**Background**
We sell low-priced flying toys. Beginners and families want a foldable camera quadcopter that goes into a jacket pocket or small bag, flies indoors and outdoors in calm, dry weather, and survives clumsy handling. It is flown from our radio handset and sends live video to a phone. We plan 200,000 a year.

We assemble in our own factory. Within a day's drive are moulders, die casters, press shops, turners, rubber and foam converters, printing bureaus, circuit board houses, and dealers in motors, cells, cameras and electronic modules.

**Goals**
- Folded by hand, without tools, it fits a pouch of 155 x 100 x 65 mm. The arms stay where they are put, in flight and in the bag.
- It hovers for 0.13 h on a charge, at 3.7 V and about 14 W.
- Full thrust is at least 1.4 times the weight.
- The camera can be set from level to straight down.
- It holds its place over a patterned floor, and notices a wall 0.4 m away on any of its four sides.
- A blocked rotor makes all motors stop within 0.3 s.

**Constraints**
- Ready to fly, it weighs 120 g at most.
- The battery is changed without tools and charges from a 5 V lead with a micro-USB B plug.
- Each rotor mount takes 0.5 N of lift. Each foot takes 3 N upward in a hard landing, and 8 N from a finger pushing it toward the body at floor level.
- An open arm takes 8 N at its outer end, pushed further open.
- Room temperature is 0 to 40 °C. Rain is excluded.
- The works cost, with battery but without handset, should stay below 16 US dollars.

## Design

**What the pouch and the battery leave us**

Flight time and folded size pull against each other. For a given lift, the ideal hover power falls as rotor diameter rises, so I want large rotors. The pouch wants them out of the way.

I take 112 mm rotors. A 60 mm rotor, small enough to sit directly on a little motor, would need 112/60 = 1.9 times the power and bring the hover down to about 4 minutes.

The rotor centres are 181 mm apart across and 151.5 mm along. The discs clear each other by at least 39 mm, and the sides of the body by 8 mm.

**Two levels of arms**

Each arm turns on a vertical hinge, 81 mm from its rotor axis, and folds through 118 degrees. The front arms fold back and the rear ones forward, so they share the same strip beside the body.

With all arms at one level, a pod would have to lie beside the other arm. That adds 10 + 5.5 mm on each side and makes the folded drone about 121 mm wide. Instead the front motor axes lie 33.5 mm above the floor and the rear ones 10.5 mm. The rear rotors reach 26 mm. The deck, under whose edge their hubs fold, begins at 26.6 mm, and the undersides of the front beams at 28 mm.

Rigid rotors don't fit either: turned lengthwise, they would make the folded drone 213 mm long. Each blade therefore pivots on a pin 6 mm from the rotor axis. Spin flings it out, and it yields when it hits something. Folded, the drone measures about 139 x 90 x 58 mm.

**A motor lying in the arm**

Brushless motors would last longer, but each needs six power switches, 24 in all. Brushed coreless motors need one transistor each, and the cost aim decides for them.

A 7 x 20 mm motor gives 0.94 mNm at its rated 1.4 A and 4 mNm at stall. A rotor takes 2.8 mNm at 6,300 rpm in hover, so it needs gearing. A 9-tooth pinion and a 36-tooth crown gear give 4 to 1. At 90 % efficiency the rotor gets 0.94 x 4 x 0.9 = 3.4 mNm.

An upright motor with a spur gear is the usual alternative. Can, shaft and two walls need about 27 mm below the blades, where the rear rotors have 19 mm. The front arms would rise as well, and the drone would pass the 65 mm limit. The motor therefore lies along the arm, and the crown gear turns the drive upward.

The gear is acetal and the pinion PA6, both moulded. The 1.47 mm stainless shaft runs in two oiled bronze bushes, with 0.12 mm of end play. In flight the gear's hub carries the lift into the lower bush. The rotor hub reaches down into the pod so that it grips about three shaft diameters.

**Hinges that must hold against the rotor**

The rotor's reaction acts about a vertical axis, as the hinge does, and tends to fold the arm. At 7,900 rpm it is 2.8 x (7900/6300)² = 4.4 mNm. A ball and spring at each hinge would hold it, at the price of eight more pieces. I mould a finger beside each hinge post instead. It rides on a cam at the arm's eye, and at either end of travel it is still bent by 0.35 mm in front and 0.55 mm behind, so it presses the arm onto its stop. I estimate 7 mNm when new, still to be tested. A jump from hover to full throttle can briefly raise the reaction to 4 x (1 - 25,200/48,000) x 4 x 0.9 = 6.8 mNm, and ABS that stays bent slackens with time and heat.

The post is also the boss for a shell screw, so the hinge needs no pin. The eye has 0.2 mm of axial play with the screw tight.

An open arm's outer end lies 94.5 mm from its hinge. A push of 8 N there puts 8 x 94.5/13.5 = 56 N on a front stop. Ribs back both ends of the front slots, and a further rib ties each open stop to the hinge. The rear open stops lie only about 9 mm from their hinges, so they take about 8 x 94.5/9 = 84 N, and no rib backs them. Each needs one, which isn't in the model yet.

**Arms, legs and landings**

The arm is an ABS channel, 11 mm wide with 0.9 mm walls, open below so that the drive goes in from there. A cover closes it and carries the leg or foot. The covers are symmetrical, so one moulding serves both sides.

A 3 N landing load bends the shallow arm root with 3 x 70 = 210 Nmm. Its section modulus is about 16.5 mm³, which gives 13 MPa; ABS yields near 40.

A finger's 8 N at the front foot acts 29 mm below the cover's joint. With the cover pivoting at its inner screws, 21.7 mm from the outer one, that screw holds 8 x 29.4/21.7 = 11 N. This is why it sits outboard of the leg. The same push bends the arm root more than the landing does: 8 x 34 = 272 Nmm, or 16.5 MPa.

**A body in three layers**

Two hinge levels need two clamping joints. The front arms turn between a top shell and the chassis, the rear ones between the chassis and a belly cover. At 200,000 a year all three are moulded in ABS, with posts and ribs along the draw.

The battery slides in from the tail. Its cell sits far aft, centred 40.5 mm behind the middle of the body, to balance the nose, camera and sensing head. The middle of the rotors is 13 mm behind the body's middle. A moulded tongue latches the pack, and two blades connect it as it goes home.

The pack holds a 600 mAh cell and its own charger board, and is charged outside the drone. Its halves are welded, so users can't reach the cell.

**Seeing and sensing**

A servo for the camera would cost money and weight. The camera turns by hand on two stub pivots, and a squeezed O-ring holds its angle.

A bought video board serves this camera and a second one that looks through the belly for position hold.

Four ranging modules would sense walls more precisely. Four infrared lamps and one shared receiver cost less: the lamps flash in turn, and the controller notes which echo returns. The receiver's dome is the highest point of the drone, so its head clips into the roof and plugs into the main board, and can be replaced after a tumble.

**Current and leads**

One blocked motor draws up to 5.6 A, and four would far exceed the battery connector's 10 A. All current passes a shunt, from which the controller recognises a blocked rotor and cuts the motors.

Two leads per motor run along the arm and up through its eye, 3.9 mm from the pivot, so folding hardly pulls on them. They are soldered to the board, which saves four plugs but makes a motor change a soldering job.

**Putting it together**

Each arm is finished first: bushes, motor, gear and shaft, hub, cover, blades and cap. The board, lens and lamps go on the chassis. The rear arms, camera and belly cover close from below. The front arms go on from above, their leads are soldered, and the top shell is screwed on from below. Head and battery come last.

**Check against the brief**

- Folded size: met, 139 x 90 x 58 mm for a pouch of 155 x 100 x 65.
- Arms staying put: not shown. An estimated 7 mNm stands against the rotor's steady 4.4, but up to 6.8 in a throttle jump; to be tested with aged fingers.
- Mass: 94 g is the budget. A first sum of the pieces comes nearer 108 g. Both are below 120 g; to be weighed.
- Hover: 14 W x 0.13 h = 1.8 Wh, from a cell of 2.2 Wh. Met on paper, to be tested.
- Thrust: 4 x 42 = 168 g, or 1.56 times 108 g. To be tested.
- Camera tilt: met, 0 to 90 degrees.
- Position hold and wall sensing: to be tested. I expect the head to notice a wall at about half a metre, which leaves little margin.
- Blocked rotor: set to cut within 0.2 s, to be tested.
- Battery change and charging plug: met, by a thumb latch and the pack's micro-USB B socket.
- Clumsy handling: the blades yield, but drops are to be tested.
- Lift, landing, foot and arm loads: the stress worked out for the arm is low; the rear open stops must first get their ribs, then they and the joints are to be tested.
- Dry use, 0 to 40 °C: the vents in the arms and belly rely on dry weather. Temperature is to be tested.
- Cost: not costed; pieces and assembly must be priced against the 16 dollars before release. Brushed motors, moulded detents, hand tilt, shared covers and the single receiver serve it.

Weak spots: full thrust needs 4.4 mNm where the motors are rated for 3.4, so it is for short bursts. The controller has no time limit for these yet, and needs one, set from a heating test. The crown gear has little tooth overlap when the rotor sinks by its end play, a contact ratio of 1.1; if teeth skip on test, the end play must shrink. The rotor's reaction works against the detents; unless aged ones hold more than 6.8 mNm, all four rotors must be reversed, which turns it toward the open stops.

design.py (build123d, millimetres) builds the pieces and their assembly, and ends with product, the parts list, where each made piece names the folder of its shop programs. Its other words: bodies: what moves as one, the first standing still; joins: how the copies of a body hold; joints: a tree, each at 0 in the pose drawn; after: joints that move first; holds_by: the pair that keeps a setting, or hand, or load; stops: copies that meet at the end of a range; couples: gears, screws, belts and cables; followers: pushed along until they touch; cables: drawn only; order: each copy with the way it comes from, and how far; show: about six seconds of the product at work; comes_out: pulls right out; limbs: a latch, tab or flap that bends as part of its piece; yearly: how many are made in a year; spec: the ratings, loads, sizes and flows of such a product; drives: what moves each axis; balances: it walks, flies, swims or balances. Part 1 of 3:

FILE: design.py
"""Folding camera quadcopter: nose toward -y, arms open, standing on its feet."""

import math
from functools import cache

from build123d import *


# ---- Mouldings
WALL, CASE_WALL = 0.9, 1.1  # of the airframe, and of the small housings
DRAFT = 1.0
RIB_DRAFT = 0.6
PLAY = 0.15

# ---- Tapping screws: thread, head, head height, pilot hole, clearance hole
SMALL_SCREW, SMALL_HEAD, SMALL_HEAD_H, SMALL_PILOT, SMALL_CLEAR = 1.4, 2.7, 1.15, 1.15, 1.6
SHELL_SCREW, SHELL_HEAD, SHELL_HEAD_H, SHELL_PILOT, SHELL_CLEAR = 1.7, 3.2, 1.4, 1.4, 1.9
SMALL_BOSS = 3.2

# ---- Axes
ROTOR_X = 90.5
FRONT_ROTOR_Y, REAR_ROTOR_Y = -62.5, 89
FRONT_Z, REAR_Z = 33.5, 10.5  # motor axes; the rear rotors fold in under the front arms
SWEEP = 30  # open arms, from the crosswise line
FOLD = 118
PIVOT = (-81.3, 5)  # hinge axis from the rotor axis, on arm A

# ---- Arm: origin where the motor axis meets the rotor axis, x outward
ARM_HALF = 5.5
ARM_RIM, ARM_TOP, ARM_CEILING, ROOT_TOP = -3.6, 5, 3.6, 2.6
DOG_LEG = 30
EYE_R, EYE_HUB, EYE_BORE = 5.8, 5.9, 4.0
STEP_X, STEP_RUN, STEP_SLANT, STEP_BLEND = -54.3, 3.6, 31, 1.2
FLUTE_FROM, FLUTE_TO, FLUTE_HALF, FLUTE_DEEP = -12.2, -51, 2.1, 0.5
VENT_D, VENT_X, VENT_Y, VENT_PITCH, VENT_COUNT = 1.6, -12.8, 3.45, 3.7, 4
POD_R, POD_RING_TOP, POD_TOP = 10, 5.8, 7
POD_CROWN_R, POD_RING_R = 7, 8.6
SPOKE_W, WINDOW_IN, WINDOW_OUT = 5, 5, 8
EAR = (-11.2, 6.7)
EAR_TOP, COVER_EAR = 1, 4.2
MID_SCREW_X, MID_SEAT = -45, -3.2
TIP_SCREW_X = 10.5  # outboard of the leg, so that a push on the foot can't peel the cover off the pod
RIM_SCREWS = [EAR, (EAR[0], -EAR[1]), (TIP_SCREW_X, 0)]
ARM_SCREWS = [*[(*p, ARM_RIM - WALL) for p in RIM_SCREWS], (MID_SCREW_X, 0, MID_SEAT)]
SADDLES = (-14.65, -27.5)
PAD_X, PAD_L, PAD_W, PAD_T, PAD_SQUEEZE = -15.6, 5, 4, 1.2, 0.3  # rubber under the motor
EYE_RIBS, EYE_TOP_RIBS = [(-165, 5.3), (-120, 5.3), (-80, 6.9)], [(60, 5.3), (15, 7.5), (-DOG_LEG, 12)]  # heading and length
LEAD_PORT_R, LEAD_PORT_AT, LEAD_PORT_SPAN, LEAD_PORT_W = 3.9, 140, 60, 1.8
CAM_R, CAM_H, DETENT_AT = 6.8, 2, -115
CAM_FLANK, CAM_RUN_OUT = 30, 18  # slope of the cam's ends, and the angle in which each runs out into the eye
DETENT_R, NOSE_FLAT = 6.55, 0.1  # at either stop the cam's end still holds the finger's crest out at this radius; half the crest's width

# ---- Arm covers
COVER_END, TONGUE_END = -61, -73
COVER_R, COVER_NOSE_X, COVER_NOSE_R, COLLAR_H = 11.1, 6.2, 7, 2
CUP_R, CUP_FLOOR_R, CUP_BOTTOM = 9.1, 4.4, -7.6
COVER_VENTS = [(x, y) for x in (-21.2, -24.7) for y in (-2.6, 2.6)]  # under the motor
LEG_ROOT, LEG_TIP, LEG_CORE = (8, 6), (4, 2.8), 17

# ---- Drive
MOTOR_D, MOTOR_L, MOTOR_SHAFT, MOTOR_SHAFT_OUT, MOTOR_NOSE = 7, 20, 1.0, 5, 2.5
MOTOR_FACE, PAD_FLOOR = -10.4, PAD_SQUEEZE - PAD_T - MOTOR_D / 2
MODULE, PRESSURE_ANGLE, PINION_TEETH, CROWN_TEETH, PINION_SHIFT, BACKLASH = 0.4, 20, 9, 36, 0.4, 0.06
RATIO = CROWN_TEETH / PINION_TEETH
PINION_TIP_R, PINION_ROOT_R, PINION_W, PINION_FACE = 2.35, 1.4, 3.9, -8.5
PINION_BORE_L = MOTOR_FACE + MOTOR_SHAFT_OUT - PINION_FACE  # blind: the pinion is pressed on until the shaft's end meets its floor
PINION_ROOM_X, PINION_ROOM_R = -9.4, 3  # recess in the pod's wall behind it
CROWN_IN, CROWN_OUT, CROWN_TIP, CROWN_ROOT, CROWN_WEB = 7.1, 8, -1.55, -2.55, 0.9  # the contact ratio is 1.1 with the rotor sunk by its end play
CROWN_HUB, CROWN_HUB_BOTTOM = 3.8, -5.6
# The two knurls are drawn plain; their crests stand 0.05 higher and bite into gear and hub
SHAFT_D, SHAFT_KNURL, SHAFT_TIP_D, SHAFT_HEAD, SHAFT_HEAD_H, SHAFT_TOP = 1.47, 1.6, 1.36, 2.6, 0.6, 9.2
BUSH_D, BUSH_BORE, BUSH_L, BUSH_BOSS, BUSH_GRIP, LOWER_BUSH, UPPER_BUSH = 3, 1.5, 2, 5, 0.06, -2.2, 2.8
HUB_WELL_D, HUB_WELL_Z = 4.6, UPPER_BUSH + BUSH_L - 0.1  # the hub reaches down into the pod, to grip three diameters of the shaft
THRUST_FACE, END_PLAY = LOWER_BUSH - 0.02, 0.12  # the gear is drawn where the rotor's lift holds it
HUB_FOOT = THRUST_FACE + UPPER_BUSH + BUSH_L - LOWER_BUSH + END_PLAY  # the floor of the hub's bore stops on the shaft's end
GEAR_SEAT_END, JOURNAL_END = LOWER_BUSH - 0.6, UPPER_BUSH + BUSH_L + 0.05
PRESS, HUB_PRESS = 0.03, 0.02  # the first as the motor's maker asks

# ---- Rotor, on the arm's origin
HUB_L, HUB_W, BLADE_PIVOT = 20, 8, 6
HUB_BOSS, HUB_PLATE, HUB_FLOOR, CAP_FLOOR, CAP_TOP, CAP_SEAT = 4, 10, 11, 13.4, 15.3, 14.4
BLADE_PIN, PIN_TOP, HUB_PILOT_FLOOR = 2.6, 14.1, 9.9
BLADE_Z = (HUB_FLOOR + CAP_FLOOR) / 2
BLADE_L, BLADE_EYE_R, BLADE_EYE_H, BLADE_BOSS_L = 50, 3.5, 2.2, 9.8
# Along the blade, toward the leading edge, corner radius
BLADE_PLAN = [(0, -3.4), (15, -9.3, 24), (BLADE_L, -4.4, 1.6), (BLADE_L, 4.5, 1.6), (10, 6.1, 18), (4.3, 5, 0.6), (4.3, 0), (0, 0)]
# Along the blade, pitch angle, camber, thickness
BLADE_ROWS = [(-4, 0, 0, 1.2), (3, 2, 0, 1.15), (10, 12.5, 0.4, 1.05), (17, 19, 1, 0.95), (24, 18, 1.2, 0.9), (31, 15.5, 1.2, 0.85), (38, 13.5, 1.1, 0.85), (45, 12, 1, 0.8), (52, 11, 0.9, 0.8)]
BLADE_SHEET = (-11, 9)
BLADE_AHEAD, BLADE_BEHIND = 114, 98  # swing from the stretched position until the root meets the hub

# ---- Body: half plans from the nose to the tail, with corner radii
TOP_SEAM = FRONT_Z + ARM_RIM - 0.2
BELLY_SEAM = REAR_Z + ROOT_TOP + 0.2
DECK_Z, BELLY_Z = 26.6, 3.6
WAIST_FRONT, TAIL_CORNER, TAIL_APEX = (20, 2), (16.9, 61), (0, 63, 70)
BODY_HALF = [(0, -65.7, 50), (28.1, -55.5, 16.5), (29.4, -8.8, 1.8), (*WAIST_FRONT, 4), (*TAIL_CORNER, 2), TAIL_APEX]
# y, half width of the middle band, height on the centre line
ROOF_ROWS = [(-66, 14, 37.2), (-50, 13.9, 41.3), (-33, 13.7, 43.8), (-15, 13.3, 44.9), (8, 12.8, 45.3), (31, 12.4, 45.3), (54.5, 11.9, 44.8)]
ROOF_T, ROOF_CROWN, ROOF_REACH, ROOF_FALL, ROOF_BULGE, ROOF_EDGE = 1.0, 0.5, 33, 7.2, 0.6, 0.7
TAIL_SLOPE, TAIL_BLEND = 43, 4
SHOULDER_EDGE, SHOULDER_TOP, SHOULDER_BEVEL, SHOULDER_BLEND = 23.8, 25.8, 46, 1.2
SHOULDER_FRONT_Y, SHOULDER_TIP, SHOULDER_BACK = 30.3, (29.4, 40, 3.5), (26, 54, 4.5)
HULL_FRONT, HULL_BEND, HULL_FLARE_Y, HULL_WALL = (15.9, -37, 3), (16.3, 10), 27, 1.0
BELLY_BEVEL, THUMB_HALF, THUMB_Y = 1.2, 8, 56

# ---- Screw posts and hinges
POST_D, POST_RIB, PAD_D, WELL_D, WELL_DEEP, POST_END, PAD_H = 3.8, 5.6, 6.2, 4.2, 1.6, 2.6, 3.2
NOSE_POST, TAIL_POST, BELLY_POST = (20, -45), (7, 45), (10.5, -31)
HINGE_PLAY = 0.1  # over the eye, with the screw tight; as much lies under it
EYE_LUG_H, EYE_LUG_PLAY = 0.9, 0.2  # lugs on the front pads centre the eyes until the top shell's posts enter them
GUSSET_L = 14
FRONT_STOPS, REAR_STOP = [(22.5, -1.7), (28.8, -33.7)], (21.2, 33.4)  # where ribs back the ends of the slots that stop the arms
STOP_TIE_X, STOP_TIE_T, STOP_TIE_END = 25.8, 1.2, -22.6  # a rib over the front slot ties its open stop to the hinge's gusset
# Detent fingers, front and rear: radius of the nose's crest, thickness at the tip, height of the root
# They are drawn as moulded, 0.35 and 0.55 into the cam's end, and so press the arm onto its stop
FINGERS, FINGER_R, FINGER_SIDES, NOSE_RAMP = [(6.2, 0.9, 41), (6, 1, 23.5)], CAM_R + 0.35, (-1.8, 4.2), 1
DECK_WINDOWS, LEAD_WINDOW = [(7, -35, -20), (12.5, -27, -12), (8, -1.5, 40), (12.5, 18, 30), (11, 50, 58)], (15.25, 16.65, 35, 41.5)  # the bridge ahead of the pack holds the battery connector
LEAD_CLIP, CLIP_SLOT, CLIP_T, CLIP_TOP = (16.6, -5.5), 1.5, 1.2, 32  # a fork that keeps the front motor's leads from the hinge and the seam
LIP_Y, LIP_TOP = (15, 33), 30.5
ANTENNA_Y = 12

# ---- Power button
BUTTON_Y, BUTTON_D, BUTTON_TOP = 13.4, 10.6, 45.2
BUTTON_FLANGE, BUTTON_SEAT, BUTTON_KEY = 12.8, 43, 2
BUTTON_STEM, BUTTON_SOCKET, BUTTON_SOCKET_L, BUTTON_CORE = 5.6, 3.9, 1.8, 2.6  # it sits on the switch's plunger while the shell is closed
BUTTON_PLAY = 0.45  # over its flange, so that no tolerance keeps the switch pressed
BUTTON_FLANGE_TOP = BUTTON_SEAT - BUTTON_PLAY
SYMBOL_R, SYMBOL_W, SYMBOL_GAP, SYMBOL_DEEP = 2.9, 0.9, 90, 0.5

# ---- Headlights
LENS_HALF, LENS_TOP, LENS_T = 17, 33.6, 2
LAMP, LAMP_Z = (10.5, -53.5), 31.4

# ---- Camera
CAMERA_Y = -46.5
CAMERA_W, CAMERA_H, CAMERA_R, CAMERA_FRONT, CAMERA_SPLIT, CAMERA_BACK = 19, 13, 3, 8.5, 2.5, 5.3
TRUNNION_D, TRUNNION_CAP, TRUNNION_END = 4, 5.8, 13.8
RING_CORD = 1  # O-ring 4 x 1, squeezed between the camera and its right cheek
LUG_R, LUG_T = 5.2, 2.6  # the lug that ends the tilt
CHEEK_X, CHEEK_T, CHEEK_FRONT, CHEEK_BOTTOM = 10.25, 1.7, -51.5, 8.8
SENSOR_W, SENSOR_H, BARREL_D, BARREL_H = 8, 3.5, 6, 4
RIBBON_HALF, RIBBON_TOP = 4, 23
VIDEO_W, VIDEO_L, VIDEO_Y, VIDEO_Z, FLOW_Y = 19, 26, -9, 6, 15

# ---- Battery
PACK_HALF, PACK_FRONT, PACK_BACK, PACK_R, PACK_SEAM = 13.9, -5, 63, 2, 21.2
PACK_BOTTOM, PACK_TOP, LID_T = BELLY_SEAM + 0.1, DECK_Z - 0.2, 1
WELD_STEP, WELD_LIP, DIRECTOR_H, DIRECTOR_W = 0.5, 0.45, 0.25, 0.36  # step joint; the energy director is drawn as moulded, and melts into the case's ledge
TUNNEL_HALF, RAIL_X, RAIL_YS = PACK_HALF + 0.2, 11.5, (12, 60.8)
GUIDE_T, GUIDE_RAMP, GUIDE_RIB_Y = 1.1, 2, 3  # each guide's rear end has a ramp
GUIDE_WALLS = [(28.5, 45.2, BELLY_SEAM), (53, 61, PACK_SEAM - 1)]  # from, to and lower edge; the first shuts the rear motor's leads out of the tunnel
CELL_T, CELL_W, CELL_L, CELL_Y = 7, 25, 42, 40.5
CHARGER_W, CHARGER_L, CHARGER_Y, USB_X, USB_Y, CHARGE_LAMP = 25.4, 14, 3.2, 13.3, 3.6, (0, 5)
USB_MOUTH, USB_SLOTS, USB_PEGS = 3.35, (1.24, 3.5, 1.3, 0.6), (-1.46, 2.5, 0.85)  # Molex 105017: from its middle, to each side, and size of hole
LATCH_HALF, LATCH_ROOT, LATCH_END, LATCH_SLOT, LATCH_T, LATCH_TIP_T, BARB_H, THUMB_PAD_H = 6.5, 41, 62.7, 1, 1.55, 0.95, 1.1, 3.2
CELL_SWELL = 0.7
LATCH_ROOF = PACK_TOP - LID_T - CELL_T - CELL_SWELL - WALL  # shuts the cell off from the tongue, and is its stop
LATCH_LIFT = round(math.degrees(math.atan((LATCH_ROOF - PACK_BOTTOM - LATCH_TIP_T) / (LATCH_END - LATCH_ROOT))), 1)
CONTACT_W, CONTACT_PITCH, CONTACT_T, CONTACT_L, CONTACT_H, CONTACT_Y, CONTACT_BODY = 8, 4, 0.5, 5, 4, -7.5, 4

# ---- Main board
PCB_T = 0.8
BOARD_HALF, BOARD_FRONT, BOARD_BACK, BOARD_Z = 13, -12, 38, 31.8
BOARD_TOP = BOARD_Z + PCB_T
BOARD_HOLES = [(x, y) for x in (-10.2, 10.2) for y in (-9.2, 34.2)]
SOCKET_X, SOCKET_PITCH, SOCKET_H, PLUG_TOP, SOCKET_HOLE = 10.3, 1.25, 4.2, 5.7, 0.5  # Molex PicoBlade
MOTOR_LANDS = [(SOCKET_X, 8), (-SOCKET_X, 8), (-SOCKET_X, 27), (SOCKET_X, 27)]
MOTOR_PITCH, MOTOR_HOLE = 2.4, 0.9
LAMP_SOCKET, VIDEO_SOCKET = (-SOCKET_X, 17.5), (SOCKET_X, 17.5)
HEADER_Y, HEADER_PITCH, HEADER_PINS, HEADER_PIN, HEADER_HOLE, HEADER_SOCKET_H, HEADER_BAR = -2, 2.54, 4, 0.64, 1.0, 8.5, 5.08
CONTACT_HOLE = 1.3
SWITCH_W, SWITCH_BODY, SWITCH_H, SWITCH_PLUNGER, SWITCH_TRAVEL = 6, 3.5, 7, 3.5, 0.25
BAROMETER, FOAM_D, FOAM_T = (0, 33), 9.6, 3
FOAM_RING_BORE, FOAM_RING_T = 3.6, 1.5  # an adhesive ring round the sensor carries the dry foam clear of its vent
ANTENNA_PAD = (11.2, 1.5)

# ---- Avoidance head
RECESS_W, RECESS_L, RECESS_R, HEAD_Y = 27.4, 37, 3.2, -14.8
RECESS_FLOOR = 41.6
SEAT_TOP = 45.2
HEAD_W, HEAD_L, HEAD_FLANGE = 21.6, 31.2, 25.8
HEAD_SEAM, HEAD_TOP, BULGE_TOP = 50.7, 55.2, 54.3
EYE_Y, BULGE_X, BULGE_HALF, BULGE_FOOT, BROW_D = -12.8, 13.9, 3.8, 6.8, 7
EMITTER_D, EMITTER_L, EMITTER_LEG, EMITTER_HOLE = 5, 8.6, 1.5, 0.9
EMITTERS = [(5.9, EYE_Y, 0), (0, -6.5, 90), (-5.9, EYE_Y, 180), (0, -21.7, 270)]  # flange and heading
REAR_BROW_D, REAR_BROW_L = 6.2, 0.8
DOME_RING, DOME_TOP = 6.8, 57.6
BAFFLE_BORE = 6  # a tube that keeps the emitters' own light from the receiver
GRILLE_HALF = [(1.1, -1.8), (5.2, -1.8), (8, -10.5), (8, -18.5), (5.3, -27.8), (1.1, -27.8)]
GRILLE_PITCH, GRILLE_RIB, GRILLE_DEEP = 1.4, 0.5, 0.45
SENSOR_BOARD_W, SENSOR_BOARD_L, SENSOR_BOARD_Z = 19, 28.6, SEAT_TOP + CASE_WALL
HEAD_SCREWS = [(7.2, -25.5), (-7.2, -6.6)]
HOOK_X, HOOK_W, HOOK_T, HOOK_BARB, HOOK_CATCH, HOOK_RAMP = 8.6, 4, 1.1, 0.4, 36.4, 1.3  # two hooks with ramps both ways; about 10 N pull the head off
HEAD_WINDOW = (11, -28, -0.5)  # width, from and to

# ---- The four corners: name, hand, rotor axis, arm's heading, hub's heading, each blade's swing from stretched
CORNERS = [
    ("front right", "A", (ROTOR_X, FRONT_ROTOR_Y, FRONT_Z), -SWEEP, 89, (-107, 80)),
    ("front left", "B", (-ROTOR_X, FRONT_ROTOR_Y, FRONT_Z), 180 + SWEEP, 85, (107, 106)),
    ("rear left", "A", (-ROTOR_X, REAR_ROTOR_Y, REAR_Z), 180 - SWEEP, 16, (-102, 74)),
    ("rear right", "B", (ROTOR_X, REAR_ROTOR_Y, REAR_Z), SWEEP, 60, (110, 29)),
]
SIDE = {"A": 1, "B": -1}  # the side of its own y to which an arm folds; A turns clockwise from above
FRONT, REAR = (0, 1), (2, 3)
ON_BASE = (Align.CENTER, Align.CENTER, Align.MIN)


def tan(angle):
    return math.tan(math.radians(angle))


def polar(r, angle, about=(0, 0)):
    return about[0] + r * math.cos(math.radians(angle)), about[1] + r * math.sin(math.radians(angle))


def pair(point):
    return [(point[0], *point[1:]), (-point[0], *point[1:])]


def both_sides(half):
    """A whole plan from its right half."""
    return half + [(-c[0], *c[1:]) for c in reversed(half) if c[0]]


def oblong(x0, x1, y0, y1, r=0):
    return [(x0, y0, r), (x1, y0, r), (x1, y1, r), (x0, y1, r)]


def centred(w, l, r=0, x=0, y=0):
    return oblong(x - w / 2, x + w / 2, y - l / 2, y + l / 2, r)


def moved(corners, place):
    return [(*tuple((place * Pos(c[0], c[1])).position)[:2], *c[2:]) for c in corners]


def outline(corners, inset=0.0, z=0.0):
    """The face inside corners (x, y, radius), drawn in by inset."""
    points = [Vector(c[0], c[1], z) for c in corners]
    turn = math.copysign(1, sum(a.cross(b).Z for a, b in zip(points, points[1:] + points[:1])))
    bends = []
    for k, p in enumerate(points):
        a, b = (p - points[k - 1]).normalized(), (points[(k + 1) % len(points)] - p).normalized()
        p += Vector(-a.Y - b.Y, a.X + b.X) * (turn * inset / (1 + a.dot(b)))
        r = corners[k][2] if len(corners[k]) > 2 else 0
        r = r and max(r - inset * math.copysign(1, a.cross(b).Z * turn), 0.2)
        half = math.acos(max(min(a.dot(b), 1), -1)) / 2
        bends.append((p - a * r * math.tan(half), r and p + (b - a).normalized() * r * (1 / math.cos(half) - 1), p + b * r * math.tan(half)))
    edges = []
    for (start, middle, end), following in zip(bends, bends[1:] + bends[:1]):
        if middle:
            edges.append(Edge.make_three_point_arc(start, middle, end))
        if (following[0] - end).length > 1e-5:
            edges.append(Edge.make_line(end, following[0]))
    return Face(Wire(edges))


def prism(corners, z0, z1, draft=0.0, inset=0.0, mode=Mode.ADD):
    """Extrudes a plan from z0 to z1; it narrows on the way by draft, or widens if that is negative."""
    if not draft:
        return extrude(outline(corners, inset, z0), amount=z1 - z0, dir=(0, 0, 1), mode=mode)
    return loft([outline(corners, inset, z0), outline(corners, inset + abs(z1 - z0) * tan(draft), z1)], ruled=True, mode=mode)


def posts(places, d, z0, z1, draft=0.0, mode=Mode.ADD):
    """Round posts or holes, d across at z0."""
    far = d - 2 * abs(z1 - z0) * tan(draft)
    low, high = (d, far) if z1 > z0 else (far, d)
    with Locations(*[(p[0], p[1], min(z0, z1)) for p in places]):
        if draft:
            return Cone(low / 2, high / 2, abs(z1 - z0), align=ON_BASE, mode=mode)
        return Cylinder(d / 2, abs(z1 - z0), align=ON_BASE, mode=mode)


def flats(place, across, z0, z1):
    """A seat of eight flats, which grip a round part and give way to the scatter of moulding."""
    return prism([polar(across / 2 / math.cos(math.pi / 8), 45 * k, place) for k in range(8)], z0, z1, mode=Mode.SUBTRACT)


def rod(start, end, d, mode=Mode.ADD):
    """A round bar or bore between two points."""
    way = Vector(end) - Vector(start)
    with Locations(Plane(start, z_dir=way)):
        return Cylinder(d / 2, way.length, align=ON_BASE, mode=mode)


def turned(profile, mode=Mode.ADD):
    """Revolves a profile of (radius, z) about the z axis."""
    return revolve(Face(Wire.make_polygon([(r, 0, z) for r, z in profile])), Axis.Z, mode=mode)


def arm_place(k):
    return Location(CORNERS[k][2], (0, 0, CORNERS[k][3]))


def on_arm(k, corners):
    """Points drawn on arm A, as they lie on the open arm k."""
    return moved([(c[0], c[1] * SIDE[CORNERS[k][1]], *c[2:]) for c in corners], arm_place(k))


def hinge(k):
    return on_arm(k, [PIVOT])[0]


def waist(y):
    """The point of the straight waist line at y."""
    (x0, y0), (x1, y1) = WAIST_FRONT, TAIL_CORNER
    return x0 + (x1 - x0) * (y - y0) / (y1 - y0), y


def sided(corners, side):
    return [(side * c[0], *c[1:]) for c in corners]


BODY_PLAN = both_sides(BODY_HALF)
HULL_NOSE = [HULL_FRONT, HULL_BEND, waist(HULL_FLARE_Y)]
SHOULDER_HALF = [waist(SHOULDER_FRONT_Y), SHOULDER_TIP, SHOULDER_BACK, TAIL_CORNER]
HULL_PLAN = both_sides([*HULL_NOSE, (*TAIL_CORNER, 2), TAIL_APEX])
SHOULDER_PLAN = both_sides([*SHOULDER_HALF, TAIL_APEX])
LOWER_PLAN = both_sides([*HULL_NOSE, *SHOULDER_HALF, TAIL_APEX])
BELLY_PLAN = both_sides([*HULL_NOSE, *SHOULDER_HALF, (THUMB_HALF, TAIL_APEX[1] - 1), (THUMB_HALF, THUMB_Y, 2)])
RECESS_PLAN = centred(RECESS_W, RECESS_L, RECESS_R, y=HEAD_Y)


def dog_leg(side):
    """On one flank of the arm: the kink, and the point where the flank runs into the eye."""
    x, y = polar(EYE_R, 90 * side - DOG_LEG, PIVOT)
    return (x + (y - ARM_HALF * side) / tan(DOG_LEG), ARM_HALF * side), (x, y)


ARM_PLAN = [(-5, -ARM_HALF), (-5, ARM_HALF), (*dog_leg(1)[0], 3), *[(*polar(EYE_R, 180 - DOG_LEG, dog_leg(side)[1]), EYE_R) for side in (1, -1)], (*dog_leg(-1)[0], 4)]


# ================================================================ Arms and drives
def step_cutter(low, high, shift=0.0):
    """What the slanted step takes off the arm's root."""
    across = Plane((STEP_X, 0, 0), x_dir=(*polar(1, -STEP_SLANT), 0), z_dir=(*polar(1, -90 - STEP_SLANT), 0))
    rise = (ARM_TOP - ROOT_TOP) / STEP_RUN
    with BuildPart() as cutter:
        profile = [(shift - STEP_RUN, low), (shift - STEP_RUN + (high + 1 - low) / rise, high + 1), (-50, high + 1), (-50, low)]
        extrude(across * outline(profile), amount=40, both=True)
    return cutter.part


def pod_profile(inset):
    side = POD_R - inset
    top = side - (POD_RING_TOP - ARM_RIM) * tan(RIB_DRAFT)
    ring = [(top - 0.4, POD_RING_TOP), (POD_RING_R, POD_RING_TOP)] if not inset else [(POD_RING_R - inset / 3, POD_RING_TOP - inset)]
    return [(0, ARM_RIM), (side, ARM_RIM), (top, POD_RING_TOP - (inset or 0.4)), *ring, (POD_CROWN_R - inset / 3, POD_TOP - inset), (0, POD_TOP - inset)]


def cam_end(angle, side):
    """What is cut off the cam of arm A to give one of its ends, the flank that the finger's crest climbs."""
    run = 2.5
    x, rise = DETENT_R - NOSE_FLAT * tan(CAM_FLANK), run * tan(CAM_FLANK)
    return moved([(x - rise, run * side), (x + rise, -run * side), (x + rise, 4 * side), (x - rise, 4 * side)], Location((*PIVOT, 0), (0, 0, angle)))


def eye_rib(heading, length, start=EYE_HUB / 2 - 0.4):
    return moved(oblong(start, length, -WALL / 2, WALL / 2), Location((*PIVOT, 0), (0, 0, heading)))


@cache
def make_arm_a():
    with BuildPart() as room:
        prism(ARM_PLAN, ARM_RIM, ARM_CEILING, RIB_DRAFT, WALL)
        add(step_cutter(ROOT_TOP - WALL, ARM_CEILING, 0.3), mode=Mode.SUBTRACT)
        for side in (1, -1):
            prism(oblong(FLUTE_TO, -5, side * (FLUTE_HALF + 0.7), side * (ARM_HALF - WALL - 0.2)), ARM_CEILING, ARM_TOP - WALL)
        prism(oblong(MOTOR_FACE + 0.1, 0, -8, 8), ARM_RIM, ARM_TOP, -RIB_DRAFT, mode=Mode.SUBTRACT)
    with BuildPart() as saddles:
        for x in SADDLES:
            prism(centred(WALL, 2 * ARM_HALF - WALL, x=x), 0, ARM_TOP - 0.7, -RIB_DRAFT)
        rod((MOTOR_FACE, 0, 0), (MOTOR_FACE - MOTOR_L, 0, 0), MOTOR_D + 0.03, Mode.SUBTRACT)
    with BuildPart() as arm:
        prism(ARM_PLAN, ARM_RIM, ARM_TOP, RIB_DRAFT)
        add(step_cutter(ROOT_TOP, ARM_TOP), mode=Mode.SUBTRACT)
        fillet(arm.faces().filter_by(lambda f: 0.1 < f.normal_at().Z < 0.99).edges().filter_by(Plane.XY), STEP_BLEND)
        flanks = [f for f in arm.faces() if abs(f.normal_at().Z) < 0.1 and f.center().X < -6]
        fillet([e for f in flanks for e in f.edges() if e.bounding_box().min.Z > ROOT_TOP - 0.1], 0.5)
        turned(pod_profile(0))
        # Screw ears, tied into the corner between beam and pod
        for side in (1, -1):
            x, y = EAR[0], EAR[1] * side
            prism([(x - SMALL_BOSS / 2, 4.8 * side), (-7, 4.8 * side), (-7, y + 0.6 * side), (x + 1.4, y + 0.6 * side), (x + 1.4, y + SMALL_BOSS / 2 * side, 0.9), (x - SMALL_BOSS / 2, y + SMALL_BOSS / 2 * side, 1.6)], ARM_RIM, EAR_TOP, DRAFT)
        posts([(TIP_SCREW_X, 0)], SMALL_BOSS, ARM_RIM, EAR_TOP, DRAFT)
        # Detent cam at the rim of the eye; the finger bears on one end when the arm is open, on the other when it is folded
        with BuildSketch(Plane.XY.offset(ARM_RIM)):
            with Locations(PIVOT):
                Circle(CAM_R)
            add(outline([PIVOT, *[polar(12, DETENT_AT + CAM_RUN_OUT - (FOLD + 2 * CAM_RUN_OUT) * k / 3, PIVOT) for k in range(4)]]), mode=Mode.INTERSECT)
            for angle, side in ((DETENT_AT, 1), (DETENT_AT - FOLD, -1)):
                add(outline(cam_end(angle, side)), mode=Mode.SUBTRACT)
        extrude(amount=CAM_H, taper=DRAFT)
        add(room.part, mode=Mode.SUBTRACT)
        turned(pod_profile(WALL), Mode.SUBTRACT)
        # Motor bed: a slot for its nose, room for the pinion, two saddles and a stop behind it
        prism(oblong(MOTOR_FACE - 1, -8, -1.6, 1.6), ARM_RIM, 1.6, DRAFT, mode=Mode.SUBTRACT)
        prism(oblong(PINION_ROOM_X, -7, -PINION_ROOM_R, PINION_ROOM_R, 0.4), ARM_RIM, PINION_ROOM_R, RIB_DRAFT, mode=Mode.SUBTRACT)
        add(saddles.part)
        prism(centred(WALL, 2 * ARM_HALF - WALL, x=MOTOR_FACE - MOTOR_L - 0.1 - WALL / 2), 1.4, ARM_TOP - 0.7)
        # Bearing boss; each bush is shut in between the floor of its seat and the gear or hub
        posts([(0, 0)], BUSH_BOSS, LOWER_BUSH, HUB_WELL_Z - WALL, -RIB_DRAFT)
        posts([(0, 0)], HUB_WELL_D + 2 * WALL, HUB_WELL_Z - WALL, POD_TOP - 0.3, -RIB_DRAFT)
        posts([(0, 0)], HUB_WELL_D, HUB_WELL_Z, POD_TOP, -RIB_DRAFT, Mode.SUBTRACT)
        posts([(0, 0)], BUSH_D - 0.7, LOWER_BUSH, POD_TOP, DRAFT, Mode.SUBTRACT)
        for z in (LOWER_BUSH, UPPER_BUSH):
            flats((0, 0), BUSH_D - BUSH_GRIP, z, z + BUSH_L)
        posts([(0, 0)], BUSH_D + 0.4, HUB_WELL_Z, HUB_WELL_Z - 0.3, 40, Mode.SUBTRACT)
        posts([(0, 0)], BUSH_D + 0.4, LOWER_BUSH, LOWER_BUSH + 0.4, 35, Mode.SUBTRACT)
        # Four windows between the spokes
        with BuildSketch(Plane.XY.offset(ARM_CEILING)):
            Circle(WINDOW_OUT)
            RegularPolygon(WINDOW_IN, 4, major_radius=False, mode=Mode.SUBTRACT)
            Rectangle(2 * POD_R, SPOKE_W, mode=Mode.SUBTRACT)
            Rectangle(SPOKE_W, 2 * POD_R, mode=Mode.SUBTRACT)
        extrude(amount=POD_TOP, mode=Mode.SUBTRACT)
        # Flute and vents
        slant = FLUTE_HALF * tan(STEP_SLANT)
        flute = [(FLUTE_FROM, -FLUTE_HALF, 0.6), (FLUTE_FROM, FLUTE_HALF, 0.6), (FLUTE_TO + slant, FLUTE_HALF, 0.6), (FLUTE_TO - slant, -FLUTE_HALF, 0.6)]
        prism(flute, ARM_TOP, ARM_TOP - FLUTE_DEEP, 35, mode=Mode.SUBTRACT)
        posts([(VENT_X - k * VENT_PITCH, y) for k in range(VENT_COUNT) for y in (VENT_Y, -VENT_Y)], VENT_D, ARM_CEILING, ARM_TOP, mode=Mode.SUBTRACT)
        # Hub of the eye, its ribs, which stay high where the leads pass, and the port where the motor's leads leave beside it
        posts([PIVOT], EYE_HUB, ARM_RIM, ROOT_TOP - 0.3, -RIB_DRAFT)
        for ribs, bottom in ((EYE_RIBS, ARM_RIM + EYE_LUG_H + 0.2), (EYE_TOP_RIBS, 0)):
            for rib in ribs:
                prism(eye_rib(*rib), bottom, ROOT_TOP - 0.5, -RIB_DRAFT)
        posts([PIVOT], EYE_BORE, ARM_RIM, ROOT_TOP, -RIB_DRAFT, Mode.SUBTRACT)
        posts([PIVOT], EYE_BORE + 0.7, ROOT_TOP, ROOT_TOP - 0.4, 45, Mode.SUBTRACT)
        with BuildSketch(Plane.XY.offset(ROOT_TOP - WALL)):
            SlotArc(Edge.make_circle(LEAD_PORT_R, Plane((*PIVOT, 0)), LEAD_PORT_AT - LEAD_PORT_SPAN / 2, LEAD_PORT_AT + LEAD_PORT_SPAN / 2), LEAD_PORT_W)
        extrude(amount=WALL, mode=Mode.SUBTRACT)
        # Pilot holes for the cover's screws
        posts([(MID_SCREW_X, 0)], SMALL_BOSS, MID_SEAT + WALL, ARM_CEILING + 0.2, -RIB_DRAFT)
        posts([(MID_SCREW_X, 0)], SMALL_PILOT, MID_SEAT + WALL, ARM_CEILING - 1.5, RIB_DRAFT, Mode.SUBTRACT)
        posts(RIM_SCREWS, SMALL_PILOT, ARM_RIM, EAR_TOP - WALL, RIB_DRAFT, Mode.SUBTRACT)
    return arm.part


def make_arm_b():
    with BuildPart() as arm:
        add(make_arm_a())
        mirror(about=Plane.XZ, mode=Mode.REPLACE)
    return arm.part


def arm_cover(height):
    """Closes the arm from below, presses the motor into its saddles through a pad, and stands on the floor, height below the motor."""
    floor = ARM_RIM - WALL
    lean = math.degrees(math.acos((COVER_R - COVER_NOSE_R) / COVER_NOSE_X))

    def egg(inset, z):
        r, nose = COVER_R - inset, COVER_NOSE_R - inset
        with BuildSketch(Plane.XY.offset(z)) as plan:
            Circle(r)
            with Locations((COVER_NOSE_X, 0)):
                Circle(nose)
            add(outline([polar(r, -lean), polar(nose, -lean, (COVER_NOSE_X, 0)), polar(nose, lean, (COVER_NOSE_X, 0)), polar(r, lean)]))
        return plan.sketch

    collar, room = egg(0, floor), egg(COVER_R - POD_R - PLAY, ARM_RIM)
    with BuildPart() as saddle:
        prism(centred(WALL, 2 * (ARM_HALF - WALL - 0.2), x=SADDLES[1]), ARM_RIM, -1)
        rod((MOTOR_FACE, 0, 0), (MOTOR_FACE - MOTOR_L, 0, 0), MOTOR_D + PLAY, Mode.SUBTRACT)
    with BuildPart() as cover:
        # Collar round the pod and its outer screw boss, open toward the beam
        extrude(collar, amount=WALL + COLLAR_H)
        extrude(room, amount=COLLAR_H, mode=Mode.SUBTRACT)
        prism(oblong(-2 * POD_R, -5.5, -2 * POD_R, 2 * POD_R), ARM_RIM, 0, mode=Mode.SUBTRACT)
        prism(oblong(COVER_END, -5, -ARM_HALF, ARM_HALF, 1), floor, ARM_RIM)
        posts(RIM_SCREWS[:2], COVER_EAR, floor, ARM_RIM)
        for side in (1, -1):
            prism(oblong(EAR[0], -7, 0, (EAR[1] + 1.4) * side), floor, ARM_RIM)
        prism(oblong(TONGUE_END, COVER_END + 3, -ARM_HALF + WALL + PLAY, ARM_HALF - WALL - PLAY - 0.1, 1), ARM_RIM, ARM_RIM + WALL)
        add(saddle.part)
        pocket = centred(PAD_L + 0.3, PAD_W + 0.3, 0.5, x=PAD_X)
        prism(pocket, floor, PAD_FLOOR - WALL, 20, -WALL - 0.3)
        prism(pocket, PAD_FLOOR, ARM_RIM, mode=Mode.SUBTRACT)
        # Cup under the gear, and the hollow leg
        turned([(0, floor), (CUP_R, floor), (CUP_FLOOR_R, CUP_BOTTOM), (0, CUP_BOTTOM)])
        share = (height + CUP_BOTTOM) / (FRONT_Z + CUP_BOTTOM)

        def leg(part, inset, z):
            size = [a + (b - a) * part for a, b in zip(LEG_ROOT, LEG_TIP)]
            return outline(centred(*size, size[1] / 2 - 0.2), inset, z)

        loft([leg(0, 0, CUP_BOTTOM), leg(share, 0, -height)], ruled=True)
        fillet(cover.faces().sort_by(Axis.Z)[0].edges(), 0.7)
        turned([(0, ARM_RIM), (CUP_R - 0.3, ARM_RIM), (CUP_FLOOR_R - 0.3, CUP_BOTTOM + WALL), (0, CUP_BOTTOM + WALL)], Mode.SUBTRACT)
        core = min(LEG_CORE, height + CUP_BOTTOM - 1.2)
        loft([leg(0, WALL + 0.1, CUP_BOTTOM + WALL), leg(core / (FRONT_Z + CUP_BOTTOM), WALL + 0.1, CUP_BOTTOM - core)], ruled=True, mode=Mode.SUBTRACT)
        # Screw holes; the middle one is sunk
        posts([(MID_SCREW_X, 0)], SMALL_HEAD + 0.5 + 2 * WALL, ARM_RIM, MID_SEAT + WALL)
        posts([(MID_SCREW_X, 0)], SMALL_HEAD + 0.5, floor, MID_SEAT, mode=Mode.SUBTRACT)
        posts(ARM_SCREWS, SMALL_CLEAR, floor, 0, mode=Mode.SUBTRACT)
        posts(COVER_VENTS, VENT_D, floor, ARM_RIM, mode=Mode.SUBTRACT)
    return cover.part


def make_leg_cover():
    return arm_cover(FRONT_Z)


def make_foot_cover():
    return arm_cover(REAR_Z)


def make_motor_pad():
    with BuildPart() as pad:
        prism(centred(PAD_L, PAD_W, 0.5), 0, PAD_T)
    return pad.part


def make_motor():
    """Coreless motor 7 x 20: the can, its front face on z = 0."""
    with BuildPart() as can:
        posts([(0, 0)], MOTOR_D, -MOTOR_L, 0)
        fillet(can.edges().group_by(Axis.Z)[-1], 0.4)
        posts([(0, 0)], MOTOR_NOSE, 0, 0.5)
        posts([(0, 0)], MOTOR_D - 1, -MOTOR_L, 0.4 - MOTOR_L, mode=Mode.SUBTRACT)
        posts([(0, 0)], MOTOR_SHAFT + 0.06, 0.5, 2 - MOTOR_L, mode=Mode.SUBTRACT)
    return can.part


def make_motor_shaft():
    with BuildPart() as shaft:
        posts([(0, 0)], MOTOR_SHAFT, 3 - MOTOR_L, MOTOR_SHAFT_OUT)
        chamfer(shaft.edges().group_by(Axis.Z)[-1], 0.1)
    return shaft.part


def pinion_tooth(r):
    """The involute's pressure angle at radius r, and half the angle that a tooth fills there, in radians."""
    normal = math.radians(PRESSURE_ANGLE)
    here = math.acos(min(MODULE * PINION_TEETH / 2 * math.cos(normal) / r, 1))
    return here, (math.pi / 2 + 2 * PINION_SHIFT * math.tan(normal)) / PINION_TEETH + math.tan(normal) - normal - math.tan(here) + here


def make_pinion():
    base = MODULE * PINION_TEETH / 2 * math.cos(math.radians(PRESSURE_ANGLE))
    radii = [base + (PINION_TIP_R - base) * f for f in (0, 0.1, 0.35, 0.65, 1)]
    rising, falling = ([polar(r, side * math.degrees(pinion_tooth(r)[1])) for r in radii] for side in (-1, 1))
    with BuildSketch() as tooth:
        with BuildLine():
            Polyline(falling[0], (0, 0), rising[0])
            Spline(*rising)
            RadiusArc(rising[-1], falling[-1], -PINION_TIP_R)
            Spline(*falling)
        make_face()
    with BuildPart() as pinion:
        with BuildSketch():
            Circle(PINION_ROOT_R)
            with PolarLocations(0, PINION_TEETH):
                add(tooth.sketch)
        extrude(amount=PINION_W)
        posts([(0, 0)], MOTOR_SHAFT - PRESS, 0, PINION_BORE_L, mode=Mode.SUBTRACT)
        posts([(0, 0)], MOTOR_SHAFT + 0.2, 0, 0.3, 30, Mode.SUBTRACT)
    return pinion.part


def crown_section(r):
    """At each radius a crown tooth is the rack that rolls on the pinion there."""
    rolling = r / RATIO
    pressure, half = pinion_tooth(rolling)
    thick = 2 * math.pi * r / CROWN_TEETH - 2 * rolling * half - BACKLASH
    root, tip = (thick / 2 - (z + rolling) * math.tan(pressure) for z in (CROWN_ROOT, CROWN_TIP))
    return Face(Wire.make_polygon([(r, -root, CROWN_ROOT), (r, root, CROWN_ROOT), (r, tip, CROWN_TIP), (r, -tip, CROWN_TIP)]))


def make_crown_gear():
    with BuildPart() as tooth:
        loft([crown_section(r) for r in (CROWN_IN, (CROWN_IN + CROWN_OUT) / 2, CROWN_OUT)])
    with BuildPart() as gear:
        posts([(0, 0)], 2 * CROWN_OUT + 0.2, CROWN_ROOT - CROWN_WEB, CROWN_ROOT)
        posts([(0, 0)], CROWN_HUB, CROWN_HUB_BOTTOM, THRUST_FACE - 0.3)
        posts([(0, 0)], CROWN_HUB, THRUST_FACE - 0.3, THRUST_FACE, 60)
        with PolarLocations(0, CROWN_TEETH, 180 / CROWN_TEETH):
            add(tooth.part)
        posts([(0, 0)], SHAFT_KNURL - PRESS, CROWN_HUB_BOTTOM, 0, mode=Mode.SUBTRACT)
        posts([(0, 0)], SHAFT_KNURL + 0.3, CROWN_HUB_BOTTOM, CROWN_HUB_BOTTOM + 0.3, 35, Mode.SUBTRACT)
    return gear.part


def shaft_profile(journal=SHAFT_D):
    """Head, knurled seat of the gear, journal, knurled seat of the hub."""
    bottom, seat_end, journal_end = CROWN_HUB_BOTTOM - SHAFT_HEAD_H, GEAR_SEAT_END, JOURNAL_END
    return [(0, bottom), (SHAFT_HEAD / 2 - 0.2, bottom), (SHAFT_HEAD / 2, bottom + 0.2), (SHAFT_HEAD / 2, CROWN_HUB_BOTTOM), (SHAFT_KNURL / 2, CROWN_HUB_BOTTOM),
            (SHAFT_KNURL / 2, seat_end), (journal / 2, seat_end + 0.15), (journal / 2, journal_end), (SHAFT_TIP_D / 2, journal_end + 0.15),
            (SHAFT_TIP_D / 2, SHAFT_TOP - 0.2), (SHAFT_TIP_D / 2 - 0.08, SHAFT_TOP), (0, SHAFT_TOP)]


def make_rotor_shaft():
    with BuildPart() as shaft:
        turned(shaft_profile())
    return shaft.part


def make_bush():
    with BuildPart() as bush:
        posts([(0, 0)], BUSH_D, 0, BUSH_L)
        chamfer(bush.edges().filter_by(GeomType.CIRCLE), 0.1)
        posts([(0, 0)], BUSH_BORE, 0, BUSH_L, mode=Mode.SUBTRACT)
    return bush.part


# ================================================================ Rotors
HUB_PLAN = centred(HUB_L, HUB_W, HUB_W / 2 - 0.3)


def make_hub():
    with BuildPart() as hub:
        prism(HUB_PLAN, HUB_PLATE, HUB_FLOOR)
        turned([(0, HUB_FOOT), (HUB_BOSS / 2 - 0.6, HUB_FOOT), (HUB_BOSS / 2 - 0.06, HUB_FOOT + 0.4), (HUB_BOSS / 2, HUB_PLATE), (HUB_BOSS / 2, CAP_FLOOR), (0, CAP_FLOOR)])
        posts(pair((BLADE_PIVOT, 0)), BLADE_PIN, HUB_FLOOR, PIN_TOP)
        chamfer(hub.edges().group_by(Axis.Z)[-1], 0.3)
        posts([(0, 0)], SMALL_PILOT, HUB_PILOT_FLOOR, CAP_FLOOR, mode=Mode.SUBTRACT)
        posts([(0, 0)], SHAFT_TIP_D - HUB_PRESS, HUB_FOOT, SHAFT_TOP, mode=Mode.SUBTRACT)
        posts([(0, 0)], SHAFT_TIP_D + 0.3, HUB_FOOT, HUB_FOOT + 0.3, 35, Mode.SUBTRACT)
    return hub.part


def make_hub_cap():
    with BuildPart() as cap:
        prism(HUB_PLAN, CAP_FLOOR, CAP_TOP, 2)
        fillet(cap.edges().group_by(Axis.Z)[-1], 0.6)
        prism(centred(HUB_L - 1.6, 1.2), CAP_TOP, CAP_TOP + 0.15, 72)  # a low ridge along the top
        posts(pair((BLADE_PIVOT, 0)), BLADE_PIN + PLAY, CAP_FLOOR, PIN_TOP + 0.2, mode=Mode.SUBTRACT)
        posts([(0, 0)], SMALL_CLEAR, CAP_FLOOR, CAP_TOP, mode=Mode.SUBTRACT)
        posts([(0, 0)], SMALL_HEAD + 0.5, CAP_SEAT, CAP_TOP + 1, mode=Mode.SUBTRACT)
    return cap.part


def blade_line(row, share):
    """Three points across the blade at one row: share 0 is its mean line, 1 its upper and -1 its lower face."""
    s, pitch, camber, thick = row
    behind, ahead = BLADE_SHEET
    return [Vector(s, c, c * tan(pitch) - camber * end + share * thick / 2 * (1 - 0.4 * end)) for c, end in ((behind, 1), ((behind + ahead) / 2, 0), (ahead, 1))]


@cache
def make_blade_b():
    """Turns anticlockwise from above; origin on its pivot."""
    sections = []
    for row in BLADE_ROWS:
        upper, lower = blade_line(row, 1), blade_line(row, -1)
        sections.append(Face(Wire([Edge.make_three_point_arc(*upper), Edge.make_line(upper[2], lower[2]), Edge.make_three_point_arc(*lower[::-1]), Edge.make_line(lower[0], upper[0])])))
    with BuildSketch() as drop:
        with BuildLine():
            CenterArc((0, 0), BLADE_EYE_R, 90, 180)
            EllipticalCenterArc((0, 0), BLADE_BOSS_L, BLADE_EYE_R, start_angle=-90, arc_size=180)
        make_face()
    with BuildPart() as blade:
        loft(sections)
        prism(BLADE_PLAN, -8, 8, mode=Mode.INTERSECT)
        extrude(drop.sketch, amount=BLADE_EYE_H / 2, both=True)
        with BuildSketch(Plane.XY.offset(BLADE_EYE_H / 2)):
            Ellipse(BLADE_BOSS_L - WALL, BLADE_EYE_R - WALL)
            add(outline(oblong(-BLADE_BOSS_L, BLADE_EYE_R, -BLADE_EYE_R, BLADE_EYE_R)), mode=Mode.SUBTRACT)
        extrude(amount=-0.8, mode=Mode.SUBTRACT)
        posts([(0, 0)], BLADE_PIN + 0.2, -BLADE_EYE_H, BLADE_EYE_H, mode=Mode.SUBTRACT)
    return blade.part


def make_blade_a():
    with BuildPart() as blade:
        add(make_blade_b())
        mirror(about=Plane.XZ, mode=Mode.REPLACE)
    return blade.part


# ================================================================ Body
def roof_section(y, band, top):
    """The crowned middle band with a flank falling away on each side."""
    crease, eaves = top - ROOF_CROWN, top - ROOF_FALL
    edges = [Edge.make_three_point_arc((-band, y, crease), (0, y, top), (band, y, crease))]
    for side in (1, -1):
        edges.append(Edge.make_three_point_arc((side * band, y, crease), (side * (band + ROOF_REACH) / 2, y, (crease + eaves) / 2 + ROOF_BULGE), (side * ROOF_REACH, y, eaves)))
    skirt = Wire.make_polygon([(ROOF_REACH, y, eaves), (ROOF_REACH, y, 0), (-ROOF_REACH, y, 0), (-ROOF_REACH, y, eaves)], close=False)
    return Face(Wire(edges + skirt.edges()))


@cache
def top_body(inset):
    """The top shell as a solid, drawn in by inset."""
    rows = [(y, band, top - ROOF_T * inset / WALL) for y, band, top in ROOF_ROWS]
    y, band, top = rows[-1] = (rows[-1][0] - inset / 2, *rows[-1][1:])
    with BuildPart() as body:
        loft([roof_section(*row) for row in rows])
        loft([roof_section(y, band, top), roof_section(y + 10, band, top - 10 * tan(TAIL_SLOPE))], ruled=True)
        fillet(body.edges().filter_by(lambda e: e.bounding_box().size.Y < 0.01 and abs(e.center().Y - y) < 0.01 and e.center().Z > TOP_SEAM + 1), TAIL_BLEND - inset)
        prism(BODY_PLAN, TOP_SEAM - inset * 2, 50, DRAFT, inset, Mode.INTERSECT)
        if not inset:
            skirt = [f for f in body.faces() if abs(f.normal_at().Z) < 0.1]
            fillet([e for f in skirt for e in f.edges() if e.bounding_box().min.Z > TOP_SEAM + 1], ROOF_EDGE)
    return body.part

def arm_slot(k):
    """The plan that the root of arm k sweeps; its two ends are the stops."""
    reach = PIVOT[0] + 22
    fold = Pos(*PIVOT) * Rot(0, 0, FOLD) * Pos(-PIVOT[0], -PIVOT[1])
    opened = [dog_leg(-1)[1], (*dog_leg(-1)[0], 4), (reach, -ARM_HALF)]
    folded = moved([(reach, ARM_HALF), (*dog_leg(1)[0], 3), dog_leg(1)[1]], fold)
    return on_arm(k, [*opened, polar(24, 20, PIVOT), polar(24, 70, PIVOT), *folded])


def finger_plans(k):
    """The finger's section at its tip and at its root, the V along it that bears on the cam, and the start of this V's ramp."""
    crest, tip, _ = FINGERS[k in REAR]
    place = Location((*PIVOT, 0), (0, 0, DETENT_AT))
    back = FINGER_R + 0.1
    noses = [[(r, -NOSE_FLAT), (back, r - back - NOSE_FLAT), (back, back - r + NOSE_FLAT), (r, NOSE_FLAT)] for r in (crest, CAM_R + 0.2)]
    plans = oblong(FINGER_R, FINGER_R + tip, *FINGER_SIDES), oblong(crest + 0.2, FINGER_R + tip + 0.15, FINGER_SIDES[0] - 0.2, FINGER_SIDES[1] + 0.2), *noses
    return [on_arm(k, moved(plan, place)) for plan in plans]


def screw_posts(places, floor, top):
    """Posts that come down into the pads of the shell whose underside is floor."""
    posts(places, POST_D, floor + POST_END, top, -RIB_DRAFT)
    posts(places, SHELL_PILOT, floor + POST_END, floor + POST_END + 5.5, RIB_DRAFT, Mode.SUBTRACT)


def hinge_fittings(k, floor, top):
    """The post, the ribs that keep arm k down on it, a gusset over the open arm, and the detent finger."""
    z, root = CORNERS[k][2][2], FINGERS[k in REAR][2]
    for size in ((POST_RIB, WALL), (WALL, POST_RIB)):
        prism(centred(*size, 0, *hinge(k)), z + ROOT_TOP + HINGE_PLAY, top, -RIB_DRAFT)
    prism(on_arm(k, eye_rib(-DOG_LEG, GUSSET_L, 0)), z + ROOT_TOP + HINGE_PLAY, top, -RIB_DRAFT)
    screw_posts([hinge(k)], floor, top)
    at_tip, at_root, nose, ramp = finger_plans(k)
    rim = z + ARM_RIM
    loft([outline(at_tip, z=rim - NOSE_RAMP), outline(at_root, z=root)], ruled=True)
    prism(at_root, root, top, -RIB_DRAFT)
    prism(nose, rim, top, -RIB_DRAFT)
    loft([outline(ramp, z=rim - NOSE_RAMP), outline(nose, z=rim)], ruled=True)


def screw_pads(places, floor):
    """Pads with a socket for the post above and a well for the screw's head below."""
    posts(places, PAD_D, floor + 0.5, floor + PAD_H)
    posts(places, POST_D + 0.15, floor + POST_END, floor + PAD_H, mode=Mode.SUBTRACT)
    posts(places, POST_D + 0.7, floor + PAD_H, floor + PAD_H - 0.3, 45, Mode.SUBTRACT)
    posts(places, SHELL_CLEAR, floor, floor + PAD_H, mode=Mode.SUBTRACT)
    posts(places, WELL_D, floor, floor + WELL_DEEP, mode=Mode.SUBTRACT)


TOP_POSTS = [hinge(0), hinge(1), *pair(NOSE_POST), *pair(TAIL_POST)]
BELLY_POSTS = [hinge(2), hinge(3), *pair(BELLY_POST)]
HEADER_WINDOW = centred(HEADER_PINS * HEADER_PITCH + 1, HEADER_PITCH + 1, 0.5, y=HEADER_Y)
HOOK_SHAFT = oblong(HOOK_X - HOOK_T - HOOK_BARB - 0.3, HOOK_X + 0.02, HEAD_Y - HOOK_W / 2 - 0.3, HEAD_Y + HOOK_W / 2 + 0.3)
LENS_NOTCH = oblong(-LENS_HALF, LENS_HALF, -66, -56)


def top_notches(mode):
    """Slots of the front arms, and notches for the lens and the antenna."""
    for k in FRONT:
        prism(arm_slot(k), TOP_SEAM, FRONT_Z + ROOT_TOP + 0.2, RIB_DRAFT, -0.03, mode)
    prism(LENS_NOTCH, TOP_SEAM, LENS_TOP, DRAFT, -0.15, mode)
    prism(centred(6, 1.2, 0, *waist(ANTENNA_Y)), TOP_SEAM, TOP_SEAM + 1, mode=mode)


def make_top_shell():
    with BuildPart() as inside:
        for k in FRONT:
            hinge_fittings(k, DECK_Z, 46)
        screw_posts(TOP_POSTS[2:], DECK_Z, 46)
        prism(RECESS_PLAN, RECESS_FLOOR - WALL, 46, -DRAFT, -WALL + 0.05)
        for x, y in (p for stop in FRONT_STOPS for p in pair(stop)):
            foot, root = (oblong(x, x - math.copysign(reach, x), y - half, y + half) for reach, half in ((2, WALL / 2), (11.3, WALL / 2 + 0.2)))
            loft([outline(foot, z=TOP_SEAM + 1), outline(root, z=RECESS_FLOOR - WALL)], ruled=True)
            prism(root, RECESS_FLOOR - WALL, 46, -RIB_DRAFT)
        for side in (1, -1):
            prism(sided(oblong(STOP_TIE_X - STOP_TIE_T / 2, STOP_TIE_X + STOP_TIE_T / 2, FRONT_STOPS[1][1], STOP_TIE_END), side), FRONT_Z + ROOT_TOP + 0.2, 46, -RIB_DRAFT)
        # Flat seat of the button, and the fork that keeps it from turning
        posts([(0, BUTTON_Y)], BUTTON_FLANGE + 0.4, BUTTON_SEAT, 46)
        for x, y in pair((BUTTON_KEY / 2 + PLAY + WALL / 2, BUTTON_Y + BUTTON_FLANGE / 2 + 1.1)):
            prism(centred(WALL, 1.8, 0, x, y), BUTTON_SEAT - 1.7, 46)
            prism(centred(WALL, 1.8, 0, x, y), BUTTON_SEAT - 1.7, BUTTON_SEAT - 2.4, 20)
        add(top_body(WALL / 2), mode=Mode.INTERSECT)
    with BuildPart() as shell:
        add(top_body(0))
        add(top_body(WALL), mode=Mode.SUBTRACT)
        top_notches(Mode.SUBTRACT)
        add(inside.part)
        prism(RECESS_PLAN, 47, RECESS_FLOOR, DRAFT, -0.05, Mode.SUBTRACT)
        prism(HEADER_WINDOW, RECESS_FLOOR - WALL, RECESS_FLOOR, mode=Mode.SUBTRACT)
        # A shaft for each hook of the head, whose barb catches under its outer wall
        for side in (1, -1):
            prism(sided(HOOK_SHAFT, side), HOOK_CATCH, RECESS_FLOOR, -RIB_DRAFT, -WALL)
            prism(sided(HOOK_SHAFT, side), HOOK_CATCH, RECESS_FLOOR, -RIB_DRAFT, mode=Mode.SUBTRACT)
        posts([(0, BUTTON_Y)], BUTTON_D + 0.5, BUTTON_SEAT, 46, mode=Mode.SUBTRACT)
        posts([(0, BUTTON_Y)], BUTTON_D + 1.2, BUTTON_SEAT, BUTTON_SEAT + 0.5, 40, Mode.SUBTRACT)
    return shell.part


def lower_inset(z):
    """How far the draft has drawn the hull in at height z."""
    return (SHOULDER_EDGE - z) * tan(RIB_DRAFT)


def cheek_plan(side):
    return oblong(side * CHEEK_X, side * (CHEEK_X + CHEEK_T), CHEEK_FRONT, HULL_FRONT[1] + 0.6)


def camera_eyes(mode=Mode.SUBTRACT):
    """Half in the chassis and half in the belly cover."""
    rod((-TRUNNION_END, CAMERA_Y, BELLY_SEAM), (TRUNNION_END, CAMERA_Y, BELLY_SEAM), TRUNNION_D + PLAY, mode)
